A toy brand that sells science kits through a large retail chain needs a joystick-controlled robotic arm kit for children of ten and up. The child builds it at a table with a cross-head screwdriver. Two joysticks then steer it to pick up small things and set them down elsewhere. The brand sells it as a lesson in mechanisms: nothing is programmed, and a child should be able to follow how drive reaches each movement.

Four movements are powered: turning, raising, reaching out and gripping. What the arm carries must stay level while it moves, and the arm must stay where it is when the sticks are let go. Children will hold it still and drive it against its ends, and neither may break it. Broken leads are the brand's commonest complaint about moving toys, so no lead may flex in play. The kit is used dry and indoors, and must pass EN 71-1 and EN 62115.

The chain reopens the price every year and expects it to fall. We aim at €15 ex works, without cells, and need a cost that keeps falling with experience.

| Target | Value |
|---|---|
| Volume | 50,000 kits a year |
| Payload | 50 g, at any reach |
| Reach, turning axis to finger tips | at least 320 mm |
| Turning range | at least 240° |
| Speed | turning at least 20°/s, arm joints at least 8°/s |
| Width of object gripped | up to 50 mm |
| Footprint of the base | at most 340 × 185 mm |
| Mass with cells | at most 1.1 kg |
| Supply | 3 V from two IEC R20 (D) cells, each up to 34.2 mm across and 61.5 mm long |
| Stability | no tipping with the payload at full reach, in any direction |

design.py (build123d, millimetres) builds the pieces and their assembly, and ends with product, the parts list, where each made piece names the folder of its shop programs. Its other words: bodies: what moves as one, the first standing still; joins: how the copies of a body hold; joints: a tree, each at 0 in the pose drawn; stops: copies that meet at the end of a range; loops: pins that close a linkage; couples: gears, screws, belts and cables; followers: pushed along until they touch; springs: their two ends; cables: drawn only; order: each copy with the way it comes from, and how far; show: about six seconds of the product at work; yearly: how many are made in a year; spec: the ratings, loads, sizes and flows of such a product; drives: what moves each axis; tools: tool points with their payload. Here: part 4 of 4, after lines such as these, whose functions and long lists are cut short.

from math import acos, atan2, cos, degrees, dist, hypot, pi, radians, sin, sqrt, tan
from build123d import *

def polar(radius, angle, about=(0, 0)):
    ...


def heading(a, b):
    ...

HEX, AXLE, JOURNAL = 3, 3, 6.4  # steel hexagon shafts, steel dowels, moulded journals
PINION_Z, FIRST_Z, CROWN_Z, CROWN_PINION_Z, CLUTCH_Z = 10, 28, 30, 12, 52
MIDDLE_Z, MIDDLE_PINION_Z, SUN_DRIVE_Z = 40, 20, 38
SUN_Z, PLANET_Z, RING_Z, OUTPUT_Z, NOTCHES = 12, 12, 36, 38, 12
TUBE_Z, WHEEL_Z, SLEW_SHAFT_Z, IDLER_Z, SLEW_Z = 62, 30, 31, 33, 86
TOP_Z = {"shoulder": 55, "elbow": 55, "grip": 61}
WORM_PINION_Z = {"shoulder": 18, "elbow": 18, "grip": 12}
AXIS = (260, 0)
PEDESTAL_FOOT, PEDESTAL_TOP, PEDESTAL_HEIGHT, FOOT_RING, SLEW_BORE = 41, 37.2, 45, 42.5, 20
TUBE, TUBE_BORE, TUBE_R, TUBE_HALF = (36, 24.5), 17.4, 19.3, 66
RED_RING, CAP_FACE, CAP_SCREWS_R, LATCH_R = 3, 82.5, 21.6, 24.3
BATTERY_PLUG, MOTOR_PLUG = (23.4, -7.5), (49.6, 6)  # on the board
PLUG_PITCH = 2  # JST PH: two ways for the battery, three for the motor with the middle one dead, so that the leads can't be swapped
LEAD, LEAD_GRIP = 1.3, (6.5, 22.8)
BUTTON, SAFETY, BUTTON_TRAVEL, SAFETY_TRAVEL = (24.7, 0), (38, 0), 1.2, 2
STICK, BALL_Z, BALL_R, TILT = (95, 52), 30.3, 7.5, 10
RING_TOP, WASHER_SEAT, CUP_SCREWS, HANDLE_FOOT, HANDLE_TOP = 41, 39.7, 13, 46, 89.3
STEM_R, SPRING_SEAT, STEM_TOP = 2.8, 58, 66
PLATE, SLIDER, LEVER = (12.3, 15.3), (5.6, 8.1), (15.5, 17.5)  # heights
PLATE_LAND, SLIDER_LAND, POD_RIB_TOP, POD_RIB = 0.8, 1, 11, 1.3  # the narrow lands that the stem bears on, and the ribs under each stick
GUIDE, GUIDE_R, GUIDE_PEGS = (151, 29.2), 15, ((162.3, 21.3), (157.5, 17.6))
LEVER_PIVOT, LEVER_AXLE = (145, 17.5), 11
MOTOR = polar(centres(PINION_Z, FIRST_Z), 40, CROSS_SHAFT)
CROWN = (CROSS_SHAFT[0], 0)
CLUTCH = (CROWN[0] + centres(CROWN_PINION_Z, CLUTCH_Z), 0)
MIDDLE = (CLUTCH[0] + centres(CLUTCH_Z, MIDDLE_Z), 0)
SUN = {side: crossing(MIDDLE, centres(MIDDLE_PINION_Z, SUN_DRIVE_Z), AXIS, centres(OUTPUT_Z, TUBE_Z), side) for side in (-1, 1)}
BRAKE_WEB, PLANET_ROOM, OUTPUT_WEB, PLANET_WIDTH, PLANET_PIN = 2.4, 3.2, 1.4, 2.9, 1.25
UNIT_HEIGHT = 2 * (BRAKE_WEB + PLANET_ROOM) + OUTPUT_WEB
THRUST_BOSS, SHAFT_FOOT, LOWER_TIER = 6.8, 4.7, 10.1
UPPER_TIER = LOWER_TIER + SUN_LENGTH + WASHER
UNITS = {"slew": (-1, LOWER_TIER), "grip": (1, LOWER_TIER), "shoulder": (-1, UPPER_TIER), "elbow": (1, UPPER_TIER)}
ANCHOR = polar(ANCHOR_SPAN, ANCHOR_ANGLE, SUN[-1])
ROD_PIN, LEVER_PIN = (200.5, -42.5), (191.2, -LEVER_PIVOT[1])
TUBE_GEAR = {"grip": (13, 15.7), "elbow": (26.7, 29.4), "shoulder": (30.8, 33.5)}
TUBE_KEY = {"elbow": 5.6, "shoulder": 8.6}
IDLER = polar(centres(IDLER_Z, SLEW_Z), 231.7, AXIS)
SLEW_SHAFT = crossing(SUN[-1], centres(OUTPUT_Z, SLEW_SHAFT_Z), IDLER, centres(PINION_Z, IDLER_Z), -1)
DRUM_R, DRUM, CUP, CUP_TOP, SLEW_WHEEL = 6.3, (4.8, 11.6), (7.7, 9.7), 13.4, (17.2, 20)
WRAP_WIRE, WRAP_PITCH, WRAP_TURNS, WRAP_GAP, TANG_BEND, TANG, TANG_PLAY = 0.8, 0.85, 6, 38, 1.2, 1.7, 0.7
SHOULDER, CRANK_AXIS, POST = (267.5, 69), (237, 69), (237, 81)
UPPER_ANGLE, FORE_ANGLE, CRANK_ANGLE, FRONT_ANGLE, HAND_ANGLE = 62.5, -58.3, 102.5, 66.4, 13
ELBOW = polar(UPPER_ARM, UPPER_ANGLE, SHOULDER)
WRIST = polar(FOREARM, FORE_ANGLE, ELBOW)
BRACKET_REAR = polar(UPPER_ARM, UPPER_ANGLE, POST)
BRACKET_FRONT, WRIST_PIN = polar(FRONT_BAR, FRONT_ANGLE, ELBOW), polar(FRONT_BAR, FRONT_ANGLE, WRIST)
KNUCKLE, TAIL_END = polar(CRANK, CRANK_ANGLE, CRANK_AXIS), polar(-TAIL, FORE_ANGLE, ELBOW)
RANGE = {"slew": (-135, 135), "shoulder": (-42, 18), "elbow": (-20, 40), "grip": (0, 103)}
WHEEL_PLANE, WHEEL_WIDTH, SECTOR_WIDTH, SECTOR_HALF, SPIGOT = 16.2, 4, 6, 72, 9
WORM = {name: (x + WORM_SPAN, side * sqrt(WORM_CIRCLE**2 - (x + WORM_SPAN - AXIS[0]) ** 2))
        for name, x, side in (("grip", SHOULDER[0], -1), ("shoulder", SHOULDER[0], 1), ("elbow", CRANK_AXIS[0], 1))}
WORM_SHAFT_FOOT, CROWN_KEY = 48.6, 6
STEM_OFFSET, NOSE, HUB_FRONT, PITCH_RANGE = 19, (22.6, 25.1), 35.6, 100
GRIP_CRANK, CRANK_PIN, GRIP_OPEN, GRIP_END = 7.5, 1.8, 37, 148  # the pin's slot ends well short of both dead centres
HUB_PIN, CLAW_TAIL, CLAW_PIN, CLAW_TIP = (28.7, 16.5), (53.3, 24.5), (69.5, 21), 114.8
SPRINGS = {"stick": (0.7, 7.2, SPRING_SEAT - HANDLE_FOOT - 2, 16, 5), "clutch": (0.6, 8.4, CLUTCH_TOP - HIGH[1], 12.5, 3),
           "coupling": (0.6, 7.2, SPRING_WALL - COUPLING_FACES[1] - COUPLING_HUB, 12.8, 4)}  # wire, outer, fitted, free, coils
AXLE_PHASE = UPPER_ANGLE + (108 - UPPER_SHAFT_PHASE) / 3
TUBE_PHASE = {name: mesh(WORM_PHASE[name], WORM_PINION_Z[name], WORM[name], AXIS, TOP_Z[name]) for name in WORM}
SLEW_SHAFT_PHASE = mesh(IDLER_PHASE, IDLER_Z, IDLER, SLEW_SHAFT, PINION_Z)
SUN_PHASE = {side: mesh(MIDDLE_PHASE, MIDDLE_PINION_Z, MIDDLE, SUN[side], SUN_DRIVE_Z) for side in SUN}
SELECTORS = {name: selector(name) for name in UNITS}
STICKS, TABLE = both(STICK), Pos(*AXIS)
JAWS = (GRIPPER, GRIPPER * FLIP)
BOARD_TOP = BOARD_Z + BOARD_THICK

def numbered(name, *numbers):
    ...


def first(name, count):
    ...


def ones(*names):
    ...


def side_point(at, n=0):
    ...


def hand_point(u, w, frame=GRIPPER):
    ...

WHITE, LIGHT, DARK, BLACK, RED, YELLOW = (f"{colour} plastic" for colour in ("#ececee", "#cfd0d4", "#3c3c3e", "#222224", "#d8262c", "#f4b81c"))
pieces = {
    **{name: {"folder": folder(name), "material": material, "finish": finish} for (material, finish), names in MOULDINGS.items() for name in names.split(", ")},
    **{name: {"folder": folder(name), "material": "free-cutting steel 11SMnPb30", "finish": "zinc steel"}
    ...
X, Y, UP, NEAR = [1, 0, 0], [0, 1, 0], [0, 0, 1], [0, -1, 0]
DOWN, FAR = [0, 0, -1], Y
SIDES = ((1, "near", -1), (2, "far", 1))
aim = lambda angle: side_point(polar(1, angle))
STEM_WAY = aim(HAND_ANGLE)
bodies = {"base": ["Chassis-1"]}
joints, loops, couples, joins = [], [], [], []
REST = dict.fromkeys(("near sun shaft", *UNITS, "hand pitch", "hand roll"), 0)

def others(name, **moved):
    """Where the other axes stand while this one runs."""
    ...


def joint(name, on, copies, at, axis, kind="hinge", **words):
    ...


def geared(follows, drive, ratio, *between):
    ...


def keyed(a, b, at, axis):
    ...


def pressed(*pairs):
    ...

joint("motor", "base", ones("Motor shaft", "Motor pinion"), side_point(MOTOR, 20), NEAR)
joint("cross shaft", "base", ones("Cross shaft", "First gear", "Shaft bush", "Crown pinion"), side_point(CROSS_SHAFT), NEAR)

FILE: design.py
joint("main crown", "base", ones("Main crown"), (*CROWN, 14), UP)
joint("clutch", "base", ones("Lower clutch gear", "Upper clutch gear", "Clutch spring", "Gear washer", "Gear screw"), (*CLUTCH, 7), UP)
joint("middle gear", "base", ones("Middle gear"), (*MIDDLE, 7), UP)
geared("motor", "cross shaft", -FIRST_Z / PINION_Z, "Motor pinion-1", "First gear-1")
geared("cross shaft", "main crown", -CROWN_Z / PINION_Z, "Crown pinion-1", "Main crown-1")
geared("main crown", "clutch", -CLUTCH_Z / CROWN_PINION_Z, "Main crown-1", "Upper clutch gear-1")
geared("clutch", "middle gear", -MIDDLE_Z / CLUTCH_Z, "Lower clutch gear-1", "Middle gear-1")
geared("middle gear", "near sun shaft", -SUN_DRIVE_Z / MIDDLE_PINION_Z, "Middle gear-1", "Sun drive-1")
geared("far sun shaft", "middle gear", -MIDDLE_PINION_Z / SUN_DRIVE_Z, "Sun drive-2", "Middle gear-1")
REDUCTION = FIRST_Z * CROWN_Z * MIDDLE_Z * SUN_DRIVE_Z / (PINION_Z * PINION_Z * CROWN_PINION_Z * MIDDLE_PINION_Z)

pressed(ones("Motor pinion", "Motor shaft"), *(ones(name, "Cross shaft") for name in ("First gear", "Shaft bush", "Crown pinion")))
for k, name, side in SIDES:
    joint(f"{name} sun shaft", "base", [f"Sun shaft-{k}", f"Sun drive-{k}", f"Tier washer-{k}", f"Shaft collar-{k}"], (*SUN[side], 20), UP, after=others("near sun shaft"))
    pressed((f"Sun drive-{k}", f"Sun shaft-{k}"), (f"Shaft collar-{k}", f"Sun shaft-{k}"))

# The arm: two parallelograms keep the hand level.
# The grip ends where the crank pin meets the end of its slot, and where the pads meet; the coupling slips at both.
joint("slew", "base", [*ones("Tub", "Slew gear", "Platform", "Link cap", "Shoulder axle"), *first("Table screw", 3), *first("Slew screw", 3), *first("Ear screw", 3), *first("Keeper", 2), *first("Axle bush", 2), "Pivot screw-4"], (*AXIS, PEDESTAL_HEIGHT - 1), UP, range=RANGE["slew"], after=others("slew"))
joint("shoulder", "slew", [*ones("Near upper arm", "Far upper arm", "Shoulder sector"), *first("Arm screw", 3)], side_point(SHOULDER), NEAR, range=RANGE["shoulder"], after=others("shoulder"))
joint("elbow", "slew", ones("Crank", "Elbow sector"), side_point(CRANK_AXIS), NEAR, range=RANGE["elbow"], after=others("elbow", shoulder=-7))
joint("grip", "slew", ones("Grip wheel"), side_point(SHOULDER), NEAR, range=RANGE["grip"], after=others("grip"))
joint("elbow crown", "shoulder", ones("Elbow crown", "Elbow axle", "Elbow bush"), side_point(ELBOW), NEAR)
# Forearm and bracket turn on the journals of the elbow crown and its bush.
joint("forearm", "elbow crown", [*ones("Forearm cover", "Spine", "Cuff", "Wrist axle", "Tail pin", "Tail screw"), *first("Fork sleeve", 2), *first("Forearm screw", 8)], side_point(ELBOW), NEAR)
joint("push rod", "elbow", ones("Push rod", "Knuckle pin", "Pivot screw"), side_point(KNUCKLE, 10), NEAR)
joint("level link", "slew", ones("Level link"), side_point(POST, 21), NEAR)
joint("bracket", "elbow crown", [*ones("Bracket", "Link pin"), "Pivot screw-2"], side_point(ELBOW, 10), NEAR)
joint("front rod", "bracket", [*ones("Front rod", "Rod pin"), "Pivot screw-3"], side_point(BRACKET_FRONT, 10), NEAR)
joint("level lever", "forearm", ones("Level lever", "Pitch sleeve", "Pitch knob", "Knob screw", "Knob nut"), side_point(WRIST, 9.5), NEAR)
joint("hand pitch", "level lever", [*ones("Near wrist plate", "Far wrist plate", "Wheel stay"), *first("Wrist screw", 2)], side_point(WRIST), NEAR, range=[-PITCH_RANGE, 0], after=others("hand pitch", shoulder=-5, elbow=25), holds_by=["Pitch sleeve-1", "Near wrist plate-1"])
loops += [{"between": pair, "at": side_point(at, n), "axis": NEAR} for pair, at, n in ((["push rod", "forearm"], TAIL_END, 6), (["level link", "bracket"], BRACKET_REAR, 18), (["front rod", "level lever"], WRIST_PIN, 14))]
stops = [{"joint": "slew", "at": end, "between": ones("Slew gear", "Gear deck")} for end in RANGE["slew"]]
stops += [{"joint": "grip", "at": end, "between": pair} for end, pair in zip(RANGE["grip"], (ones("Wrist wheel", "Far wrist plate"), first("Claw pad", 2)))]
pressed(ones("Shoulder sector", "Far upper arm"), ones("Elbow sector", "Crank"), ones("Knob nut", "Pitch knob"), ones("Wrist axle", "Cuff"), ones("Fork sleeve", "Cuff"), ("Fork sleeve-2", "Spine-1"),
        *((copy, "Platform-1") for copy in (*first("Axle bush", 2), *first("Keeper", 2))))

# The grip's drive runs up the arm through three crown gears.
joint("shoulder crown", "shoulder", ones("Shoulder crown"), side_point(SHOULDER, 8.5), NEAR)
keyed("shoulder crown", "grip", side_point(polar(CROWN_KEY * 0.53, AXLE_PHASE, SHOULDER), WHEEL_PLANE), NEAR)
joint("upper shaft", "shoulder", [*ones("Upper shaft", "Arm pinion"), "Crown pinion-2"], side_point(polar(60, UPPER_ANGLE, SHOULDER)), aim(UPPER_ANGLE))
joint("forearm shaft", "forearm", ones("Forearm shaft", "Forearm pinion", "Coupling spring", "Wrist shaft") + [*first("Coupling", 2), "Arm pinion-2"], side_point(polar(70, FORE_ANGLE, ELBOW)), aim(FORE_ANGLE))
joint("wrist wheel", "forearm", ones("Wrist wheel"), side_point(WRIST, 3), NEAR)
geared("upper shaft", "shoulder crown", -CROWN_Z / PINION_Z, "Crown pinion-2", "Shoulder crown-1")
geared("elbow crown", "upper shaft", -PINION_Z / CROWN_Z, "Elbow crown-1", "Arm pinion-1")
geared("forearm shaft", "forearm", -CROWN_Z / PINION_Z, "Forearm pinion-1", "Elbow crown-1")
geared("wrist wheel", "forearm shaft", PINION_Z / CROWN_Z, "Wrist wheel-1", "Arm pinion-2")
pressed(*((copy, "Upper shaft-1") for copy in ("Arm pinion-1", "Crown pinion-2")), ones("Elbow bush", "Elbow axle"), ones("Forearm pinion", "Forearm shaft"),
        ones("Coupling", "Forearm shaft"), ("Coupling-2", "Wrist shaft-1"), ("Arm pinion-2", "Wrist shaft-1"))
joint("stem", "hand pitch", ones("Stem", "Stem cap", "Stem screw"), hand_point(28, 0), STEM_WAY, "slide")
loops.append({"type": "slot", "between": ["stem", "wrist wheel"], "at": side_point(polar(GRIP_CRANK, HAND_ANGLE + GRIP_OPEN, WRIST), -8.5), "axis": NEAR, "along": aim(HAND_ANGLE + 90)})
joint("hand roll", "hand pitch", [*ones("Hub", "Hub ring"), *first("Claw pin", 2)], hand_point(NOSE[1], 0), STEM_WAY, after=others("hand roll", elbow=25), holds_by=["Hub ring-1", "Near wrist plate-1"])
joint("crossbar", "stem", ["Crossbar-1", *numbered("Claw pin", 5, 6)], hand_point(CLAW_PIN[0], 0), STEM_WAY)
for k, jaw in enumerate(JAWS, 1):
    joint(f"claw {k}", "crossbar", [f"Claw-{k}", f"Claw pad-{k}"], hand_point(*CLAW_PIN, jaw), NEAR)
    joint(f"claw link {k}", "hand roll", [f"Claw link-{k}", f"Claw pin-{k + 2}"], hand_point(*HUB_PIN, jaw), NEAR)
    loops.append({"between": [f"claw link {k}", f"claw {k}"], "at": hand_point(*CLAW_TAIL, jaw), "axis": NEAR})
    pressed((f"Claw pad-{k}", f"Claw-{k}"), (f"Claw pin-{k}", "Hub-1"), (f"Claw pin-{k + 2}", f"Claw link-{k}"), (f"Claw pin-{k + 4}", "Crossbar-1"))

# From each axis back to its selector
joint("idler", "base", ones("Idler"), (*IDLER, 41), UP)
joint("slew shaft", "base", ones("Slew shaft"), (*SLEW_SHAFT, 30), UP)
joint("slew wheel", "base", ones("Slew wheel"), (*SLEW_SHAFT, sum(SLEW_WHEEL) / 2), UP)
loops.append({"between": ["slew wheel", "slew shaft"], "at": [*polar(sum(CUP) / 2, SLEW_SHAFT_PHASE + WRAP_GAP - degrees(2 * TANG_BEND / sum(CUP)), SLEW_SHAFT), DRUM[0] + WRAP_WIRE / 2], "axis": UP})
TANG_SWING = round(degrees(TANG_PLAY / CUP[1]), 1)
joint("slew spring", "slew shaft", ones("Slew spring"), (*SLEW_SHAFT, sum(DRUM) / 2), UP, range=[-TANG_SWING, TANG_SWING])
stops += [{"joint": "slew spring", "at": end, "between": ones("Slew spring", "Slew shaft")} for end in (-TANG_SWING, TANG_SWING)]
geared("idler", "slew", -SLEW_Z / IDLER_Z, "Idler-1", "Slew gear-1")
geared("slew shaft", "idler", -IDLER_Z / PINION_Z, "Slew shaft-1", "Idler-1")
WORM_DRIVES = {"grip": ("Worm-3", "Grip wheel-1", ones("Grip top gear", "Centre shaft")), "shoulder": ("Worm-1", "Shoulder sector-1", ones("Shoulder tube")), "elbow": ("Worm-2", "Elbow sector-1", ones("Elbow tube"))}
for k, (name, (screw, wheel, tube)) in enumerate(WORM_DRIVES.items(), 1):
    pinion, bottom = f"{name.title()} pinion-1", f"{name.title()} tube gear-1"
    joint(f"{name} worm", "slew", [screw, pinion, f"Worm shaft-{k}"], (*WORM[name], 60), UP)
    joint(f"{name} tube", "slew", tube, (*AXIS, 45), UP)
    geared(f"{name} worm", name, -WHEEL_Z, screw, wheel)
    geared(f"{name} tube", f"{name} worm", -WORM_PINION_Z[name] / TOP_Z[name], tube[0], pinion)
    joint(f"{name} tube gear", "base", [bottom], (*AXIS, TUBE_GEAR[name][0] + 1), UP)
    keyed(f"{name} tube gear", f"{name} tube", [*polar(TUBE_KEY.get(name, HEX) * 0.53, TUBE_PHASE[name], AXIS), 8 if name == "grip" else TUBE_GEAR[name][0] + 1], UP)
    pressed((screw, f"Worm shaft-{k}"), (pinion, f"Worm shaft-{k}"))
pressed(ones("Grip top gear", "Centre shaft"))
for k, (name, (side, z)) in enumerate(UNITS.items(), 1):
    middle, output, sun = (*SUN[side], z + UNIT_HEIGHT / 2), f"{name} output", f"{name} sun"
    joint(output, "base", [f"Output ring-{k}"], middle, UP)
    driven, teeth = ("slew wheel", SLEW_SHAFT_Z) if name == "slew" else (f"{name} tube gear", TUBE_Z)
    geared(output, driven, -teeth / OUTPUT_Z, f"Output ring-{k}", bodies[driven][0])
    for body, piece in ((sun, "Sun"), (f"{name} ring", "Brake ring"), (f"{name} carrier", "Brake carrier")):
        joint(body, output, [f"{piece}-{k}"], middle, UP)
    keyed(sun, "near sun shaft" if side < 0 else "far sun shaft", [*polar(1.6, SUN_PHASE[side], SUN[side]), middle[2]], UP)
    for p, place in enumerate(SELECTORS[name]["planets"], 1):
        copy = f"Planet-{6 * k - 6 + p}"
        joint(f"{name} planet {p}", output if p < 4 else f"{name} carrier", [copy], (place * Pos(0, 0, PLANET_WIDTH / 2)).position, UP)
        geared(f"{name} planet {p}", sun, -1 if p < 4 else -RING_Z / (RING_Z + SUN_Z), copy, f"Sun-{k}")
    geared(f"{name} ring", f"{name} planet 1", PLANET_Z / RING_Z, f"Brake ring-{k}", f"Planet-{6 * k - 5}")
    geared(f"{name} carrier", f"{name} planet 4", -PLANET_Z / RING_Z, f"Output ring-{k}", f"Planet-{6 * k - 2}")

springs, followers = [], []
travel = lambda z: (z - BALL_Z) * tan(radians(TILT)) / TILT
for k, name, side in SIDES:
    x, y = STICKS[k - 1]
    stick, link, pivot = f"{name} stick", f"{name.title()} stick link-1", (ANCHOR[0], -side * ANCHOR[1])
    joint(stick, "base", [f"{piece}-{k}" for piece in ("Stick", "Stick handle", "Handle screw", "Stick cap", "Stick spring")], (x, y, BALL_Z), UP, "ball", range=[-TILT, TILT])
    joint(f"{name} washer", stick, [f"Centring washer-{k}"], (x, y, HANDLE_FOOT), UP, "slide", range=[0, 2.5])
    followers.append({"joint": f"{name} washer", "between": [f"Centring washer-{k}", f"{name.title()} stick ring-1"], "toward": -1})
    springs.append({"copy": f"Stick spring-{k}", "from": [f"{name} washer", [x, y, HANDLE_FOOT + 2]], "to": [stick, [x, y, SPRING_SEAT]]})
    joint(f"{name} link", "base", [link, f"Stick rod-{k}"], (x, y, sum(SLIDER) / 2), X, "slide")
    joint(f"{name} plate", "base", [f"Stick plate-{k}"], (x, y, sum(PLATE) / 2), Y, "slide")
    geared(f"{name} link", f"{stick}.tilt", travel(SLIDER[1] - SLIDER_LAND / 2), link, f"Stick-{k}")
    geared(f"{name} plate", f"{stick}.lean", travel(PLATE[0] + PLATE_LAND / 2), f"Stick plate-{k}", f"Stick-{k}")
    joint(f"{name} lever", "base", [f"{name.title()} stick lever-1"], (LEVER_PIVOT[0], side * LEVER_PIVOT[1], LEVER[1]), UP)
    joint(f"{name} lower anchor", "base", [f"Lower anchor-{k}"], (*pivot, LOWER_TIER + 6), UP)
    joint(f"{name} upper anchor", "base", [f"Upper anchor-{k}"], (*pivot, UPPER_TIER + 6), UP)
    loops += [{"type": "slot", "between": pair, "at": at, "axis": UP, "along": way} for pair, at, way in (
        ([f"{name} plate", f"{name} lever"], [x, side * LEVER_PIVOT[1], sum(PLATE) / 2], X),
        ([f"{name} lever", f"{name} lower anchor"], [LEVER_PIN[0], side * LEVER_PIVOT[1], sum(LEVER) / 2], X),
        ([f"{name} link", f"{name} upper anchor"], [ROD_PIN[0], -side * ROD_PIN[1], GUIDE[1]], Y))]
    pressed((f"Stick rod-{k}", link), (f"Stick cap-{k}", f"Stick handle-{k}"), (f"Battery ring-{k}", "Battery tube-1"),
            *((copy, "Chassis-1") for copy in (f"{name.title()} guide-1", f"{name.title()} tray-1", f"Anchor axle-{k}")))
pressed(*((axle, "Chassis-1") for axle in ("Crown axle-1", *first("Lever axle", 2))), ones("Grease plug", "Chassis"), ones("Button", "Power plunger"), ones("Safety slider", "Safety knob"))
joint("power button", "base", ones("Power plunger", "Button"), (*BUTTON, BOARD_TOP + 3), DOWN, "slide", range=[0, BUTTON_TRAVEL], holds_by=ones("Power plunger", "Power switch"))
joint("safety slide", "base", ones("Safety knob", "Safety slider"), (*SAFETY, BOARD_TOP + 3), X, "slide", range=[0, SAFETY_TRAVEL], holds_by=ones("Safety knob", "Safety switch"))
joins += [[switch, "Board-1", "solder"] for switch in ones("Power switch", "Safety switch")] + [[foot, "Chassis-1", "glue"] for foot in first("Foot", 4)]
pressed(*((f"Cap insert-{k}", "Battery tube-1") for k in range(1, 9)))


def put(copies, way=UP, travel=60):
    return [{"put": copies if isinstance(copies, list) else [copies], "from": way, "travel": travel}]


def one_by_one(copies, way=UP, travel=60):
    return [step for copy in copies for step in put(copy, way, travel)]


def by_path(copy, *moves):
    return [{"put": [copy], "path": [list(move) for move in moves]}]


def group(name, start, *steps):
    return [{"group": name, "steps": [{"put": start if isinstance(start, list) else [start]}, *sum(steps, [])]}]


def times(way, length):
    return [length * v for v in way]


def selector_steps(k):
    """Each selector is built aside from its carrier on, pins up, and then goes over its shaft as one."""
    stack = [f"Sun-{k}", numbered("Planet", *range(6 * k - 2, 6 * k + 1)), f"Output ring-{k}", numbered("Planet", *range(6 * k - 5, 6 * k - 2)), f"Brake ring-{k}"]
    return group(f"selector {k}", f"Brake carrier-{k}", one_by_one(stack, DOWN if k % 2 else UP, 20)) + put(f"@selector {k}", UP, 40)


def stick_steps(k, name):
    return group(f"{name} stick", f"{name.title()} stick ring-1", one_by_one([f"Stick-{k}", f"Stick cup-{k}", numbered("Cup screw", 2 * k - 1, 2 * k)], DOWN),
                 one_by_one([f"{piece}-{k}" for piece in ("Centring washer", "Stick spring", "Stick handle", "Handle screw", "Stick cap")])) + put(f"@{name} stick") + put(numbered("Ring screw", *range(4 * k - 3, 4 * k + 1)))


def battery_steps(k, out):
    corners = range(4 * k - 3, 4 * k + 1)
    return (one_by_one([numbered("Cap insert", *corners), f"Battery ring-{k}", numbered("Retaining washer", *corners)], out, 30)
            + group(f"cap {k}", f"Battery cap-{k}", put(f"Battery plug-{k}", out, 20), one_by_one([f"Contact-{k}", f"Contact screw-{k}"], times(out, -1), 20))
            + one_by_one([f"@cap {k}", f"Cap latch-{k}", f"Latch screw-{k}", numbered("Cap screw", *corners)], out, 30))


UPPER_WAY, FORE_WAY, OUT_WAY = aim(UPPER_ANGLE), aim(FORE_ANGLE), aim(HAND_ANGLE + 90)
order = [
    {"put": ["Chassis-1"]}, *put(first("Foot", 4), DOWN, 10),
    *group("clutch", "Lower clutch gear-1", one_by_one(ones("Upper clutch gear", "Clutch spring", "Gear washer", "Gear screw"), UP, 20)),
    *one_by_one(["Crown axle-1", "Middle gear-1", "Gear washer-2", "Gear screw-2", "@clutch"], UP, 45), *put("Grease plug-1", NEAR, 10),
    *(step for k in (1, 2) for step in group(f"sun shaft {k}", f"Sun drive-{k}", put(f"Sun shaft-{k}", UP, 15)) + put(f"@sun shaft {k}", UP, 45)),
    *(step for k, name, side in SIDES for step in group(f"{name} tray", f"{name.title()} tray-1", put(f"Side frame-{k}", [0, side, 0], 15), put(f"Frame screw-{k}", [0, -side, 0], 10)) + put(f"@{name} tray", UP, 45)),
    *one_by_one(ones("Slew spring", "Slew shaft", "Grip tube gear"), UP, 45), *selector_steps(1), *selector_steps(2), *put(first("Tier washer", 2), UP, 30), *put("Slew wheel-1", UP, 45),
    *(step for k, name, side in SIDES for step in by_path(f"Lower anchor-{k}", (-2, 0.9 * side, 0), (0, 0, 40))),
    *put(ones("Near stick link", "Far stick link"), UP, 45), *put("Stick plate-1", NEAR, 45), *put("Stick plate-2", FAR, 45),
    *(step for lever in ones("Near stick lever", "Far stick lever") for step in by_path(lever, (0, 0, 2.75), (-8, 0, 0), (0, 0, 40))), *put(first("Lever axle", 2), UP, 45), *put("Main crown-1", UP, 45),
    *put("Elbow tube gear-1", UP, 30), *selector_steps(4), *put("Shoulder tube gear-1", UP, 30), *selector_steps(3),
    *(step for k, name, side in SIDES for step in by_path(f"Upper anchor-{k}", (-2, 0.9 * side, 0), (0, 0, 30))), *put(first("Anchor axle", 2) + first("Shaft collar", 2), UP, 45),
    *group("cross shaft", "Cross shaft-1", put("First gear-1", NEAR, 15), one_by_one(ones("Crown pinion", "Shaft bush"), FAR, 25)), *put("@cross shaft", UP, 30),
    *put(ones("Motor", "Motor shaft"), UP, 30), *by_path("Motor pinion-1", times(NEAR, 5.2), (0, 0, 30)), *put(first("Motor screw", 2), NEAR, 30),
    *one_by_one(ones("Near guide", "Stick rod"), NEAR, 45), *one_by_one(["Far guide-1", "Stick rod-2"], FAR, 45),
    *put(first("Post", 10)), *put(first("Post screw", 10), DOWN, 20),
    *put("Gear deck-1"), *put(first("Deck screw", 2)), *put(numbered("Tower screw", 5, 6), DOWN),
    *one_by_one(ones("Slew gear", "Idler", "Idler cap", "Idler screw", "Pedestal")), *put(first("Pedestal screw", 2)), *put("Nose screw-1", DOWN, 20),
    *one_by_one(["Front cover-1", numbered("Cover screw", 3, 4)]),
    *one_by_one(["Battery tube-1", first("Tube screw", 2)]),
    *group("board", "Board-1", one_by_one([ones("Power switch", "Power plunger"), ones("Safety switch", "Safety knob"), ones("Button", "Safety slider")], UP, 15)),
    *one_by_one(["@board", first("Board screw", 2), "Rear cover-1", first("Cover screw", 2)]),
    *battery_steps(2, FAR), *one_by_one(numbered("Cell", 2, 1), NEAR, 140), *battery_steps(1, NEAR),
    *stick_steps(1, "near"), *stick_steps(2, "far"), *one_by_one(ones("Rear cap", "Middle cover")), *put(first("Tower screw", 4), DOWN),
    *one_by_one(["Tub-1", first("Slew screw", 3), *ones("Shoulder tube", "Shoulder pinion", "Elbow tube", "Elbow pinion", "Centre shaft", "Grip top gear", "Grip pinion"), first("Worm shaft", 3),
                 first("Worm", 3), "Platform-1", first("Ear screw", 3), first("Table screw", 3)], UP, 70),
    *one_by_one(ones("Level link", "Link cap"), NEAR, 30), *put("Pivot screw-4", FAR, 30),
    *group("crank", "Crank-1", put("Elbow sector-1", FAR, 15)), *by_path("@crank", (-2, 0, 0), (0, 0, 3), (-10, 0, 14), (0, 0, 40)), *put("Keeper-1", NEAR, 20), *put("Keeper-2", FAR, 20),
    *group("gripper", "Hub-1", put("Hub ring-1", times(STEM_WAY, -1), 10), put("Stem-1", times(STEM_WAY, -1), 70), one_by_one(ones("Crossbar", "Stem cap", "Stem screw"), STEM_WAY, 20),
           *(put(f"Claw-{k}", times(OUT_WAY, hand), 20) + put(f"Claw pad-{k}", NEAR, 15) + put(f"Claw link-{k}", times(OUT_WAY, hand), 20) for k, hand in ((1, 1), (2, -1))), put(first("Claw pin", 6), NEAR, 15)),
    *group("upper shaft", "Upper shaft-1", put("Arm pinion-1", UPPER_WAY, 25), put("Crown pinion-2", times(UPPER_WAY, -1), 15)),
    *group("forearm shaft", "Forearm shaft-1", put("Forearm pinion-1", times(FORE_WAY, -1), 20), put("Coupling-1", FORE_WAY, 20)),
    *group("wrist shaft", "Wrist shaft-1", put("Arm pinion-2", FORE_WAY, 20), one_by_one(["Coupling spring-1", "Coupling-2"], times(FORE_WAY, -1), 20), put("@forearm shaft", times(FORE_WAY, -1), 20)),
    *group("level lever", "Level lever-1", put("Knob screw-1", FAR, 20)), *group("knob", "Pitch knob-1", put("Knob nut-1", NEAR, 10)),
    *group("elbow axle", "Elbow axle-1", put("Elbow bush-1", NEAR, 20)),
    *group("arm", "Far upper arm-1", put("Shoulder sector-1", FAR, 15), one_by_one(ones("Spine", "Elbow crown") + ["@elbow axle", "@upper shaft"], NEAR, 40), put("Fork sleeve-2", FAR, 15),
           by_path("Far wrist plate-1", times(NEAR, 2.6), times(FORE_WAY, 70)),
           one_by_one(["@gripper", "Wheel stay-1", "@wrist shaft", "Wrist wheel-1", "@level lever", *ones("Near wrist plate", "Wrist axle")], NEAR, 40), put(first("Wrist screw", 2), FAR, 25),
           by_path("Cuff-1", times(NEAR, 4.5), times(aim(FORE_ANGLE - 90), 55), times(NEAR, 30)), one_by_one(ones("Fork sleeve", "Forearm cover"), NEAR, 30), put(first("Forearm screw", 8), FAR, 25),
           one_by_one([*ones("Front rod", "Pitch sleeve"), "@knob", *ones("Bracket", "Rod pin", "Shoulder crown", "Near upper arm", "Grip wheel"), first("Arm screw", 2)], NEAR, 30), put(["Arm screw-3", "Pivot screw-3"], FAR, 30)),
    *by_path("@arm", (-2, 0, 0), (0, 0, 40), (250, 0, 100)),
    *put("Axle bush-2", FAR, 40), *one_by_one(ones("Shoulder axle", "Axle bush", "Link pin"), NEAR, 70), *put("Pivot screw-2", FAR, 40),
    *put("Push rod-1", aim(heading(KNUCKLE, TAIL_END) + 90), 60), *put(ones("Knuckle pin", "Tail pin"), NEAR, 30), *put(ones("Pivot screw", "Tail screw"), FAR, 30),
]


# Turns of a selector's output for one of its axis
OUTPUT_TURNS = {"slew": -SLEW_Z / PINION_Z * SLEW_SHAFT_Z / OUTPUT_Z,
                **{name: -WHEEL_Z * WORM_PINION_Z[name] / TOP_Z[name] * TUBE_Z / OUTPUT_Z for name in WORM}}
CONTROLS = {"slew": ("near stick.lean", -1), "shoulder": ("near stick.tilt", -1), "grip": ("far stick.lean", 1), "elbow": ("far stick.tilt", -1)}  # the way that holds the carrier


def work(*moves):
    pose, sun, steps = dict(REST), 0, []
    step = lambda seconds, **stick: steps.append({"move": {**pose, "near sun shaft": sun, **stick}, "seconds": seconds})
    for name, to, seconds in moves:
        output = lambda at: OUTPUT_TURNS[name] * at - (name != "slew") * TUBE_Z / OUTPUT_Z * pose["slew"]
        (control, way), start, end = CONTROLS[name], output(pose[name]), output(to)
        carrier_held = end > start
        gain = -RING_Z / SUN_Z if carrier_held else 1 + RING_Z / SUN_Z
        sun -= (sun - gain * start) % (360 / NOTCHES * (4 if carrier_held else 3))
        step(0.05)
        step(0.12, **{control: TILT * way * (1 if carrier_held else -1)})
        pose[name], sun = to, sun + gain * (end - start)
        step(seconds)
        step(0.12, **{control: 0})
    return steps


def slip(spring, radius):
    """The torque in N m at which greased 45 degree dogs on this radius lift their spring."""
    wire, outer, fitted, free, coils = SPRINGS[spring]
    return 1.45 * radius * (free - fitted) * 79.3 * wire**4 / (8 * (outer - wire) ** 3 * coils)


def drive(name, efficiency, most=10):
    """The motor gives 1.5 mN m at 7000 rpm, which is where the clutch slips."""
    # One motor serves all four, one direction of each with 3/4 of this torque at 4/3 of this speed, and axes that move together share it; four drives
    from_sun = (1 + RING_Z / SUN_Z) * abs(OUTPUT_TURNS[name])
    peak = min(most, slip("clutch", 6.25) * MIDDLE_Z / CLUTCH_Z * SUN_DRIVE_Z / MIDDLE_PINION_Z * from_sun * efficiency)
    return {"joint": name, "by": ones("Motor", "Motor shaft"), "with": "near sun shaft", "rated": round(0.8 * peak, 2), "peak": round(peak, 2), "speed": round(42000 / REDUCTION / from_sun)}


def lead(finish, *points):
    return {"d": LEAD, "finish": finish, "through": [["base", list(at), way] for at, way in points]}


GREEN = "#1e9e48 plastic"
# Supply: 3 V from two D cells in series, plus at the far end; 0.7 A when the clutch slips, 2.7 A at the start. The contacts' leads reach J1 of the board.
# The plus line runs through the resettable fuse F1 (holds 1.1 A) and the transistors Q2 and Q1 (4 A, back to back, so that reversed cells pass nothing)
# to J2 and the motor's leads, which lie in the outer ways of a three-way plug. The safety slide SW2 and the power button SW1 lie in series in their gates and carry 0.3 mA, so either stops the motor.
# There are no sensors and no electric brakes: the worms hold the arm, and the wrapped spring the turntable.
cables = [
    *(lead(GREEN, ((TUBE[0] - 13, side * (TUBE_HALF + RED_RING), TUBE[1]), [-0.5, side, 0]), ((TUBE[0] - 20, side * (TUBE_HALF + RED_RING + 1), TUBE[1]), [-1, 0, 0]),
           ((2, side * 50, 22), [0, -side, 0]), *(((LEAD_GRIP[0], side * n, LEAD_GRIP[1]), [0, -side, 0]) for n in (27, 22.5)), ((8, side * 19.5, 27), [0.3, 0, 1]), ((13.5, side * 17.5, 38), [0.3, -side * 0.3, 1]), ((14.6, side * 3.5 - 7.5, 41), [0, -side, 0.5]), ((15, BATTERY_PLUG[1] + side, 46), [0.4, 0, 1]), ((BATTERY_PLUG[0] - 4, BATTERY_PLUG[1] + side, BOARD_TOP + 1.5), X)) for side in (-1, 1)),
    *(lead(finish, ((MOTOR_PLUG[0] + 4, MOTOR_PLUG[1] + y * PLUG_PITCH, BOARD_TOP + 1.5), X), ((72, 8 + y, 46), X), ((118, 10 + y, 45), X), ((140, 15 + y, 44), X), ((MOTOR[0] + dx, 8.6, MOTOR[1] + 7.2), NEAR)) for finish, y, dx in ((RED, -1, -4), (BLACK, 1, 4))),
]

product = {
    "name": "Kit", "yearly": 50000,
    "pieces": pieces, "bodies": bodies, "joins": joins, "joints": joints, "stops": stops, "loops": loops, "couples": couples, "followers": followers, "springs": springs, "cables": cables, "order": order,
    "show": work(("shoulder", -15, 0.7), ("grip", 95, 0.8), ("elbow", 25, 0.8), ("slew", 70, 1.1), ("elbow", -10, 0.8), ("grip", 0, 0.8)),
    "drives": [drive("slew", 0.6), drive("shoulder", 0.2), drive("elbow", 0.2), drive("grip", 0.2, slip("coupling", 4.3) * CROWN_Z / PINION_Z)],
    "tools": [{"on": "Crossbar-1", "at": hand_point(100, 0), "payload_kg": 0.05}],
    "spec": {"size": [520, 165, None], "grams": 880, "volts": 3},
}
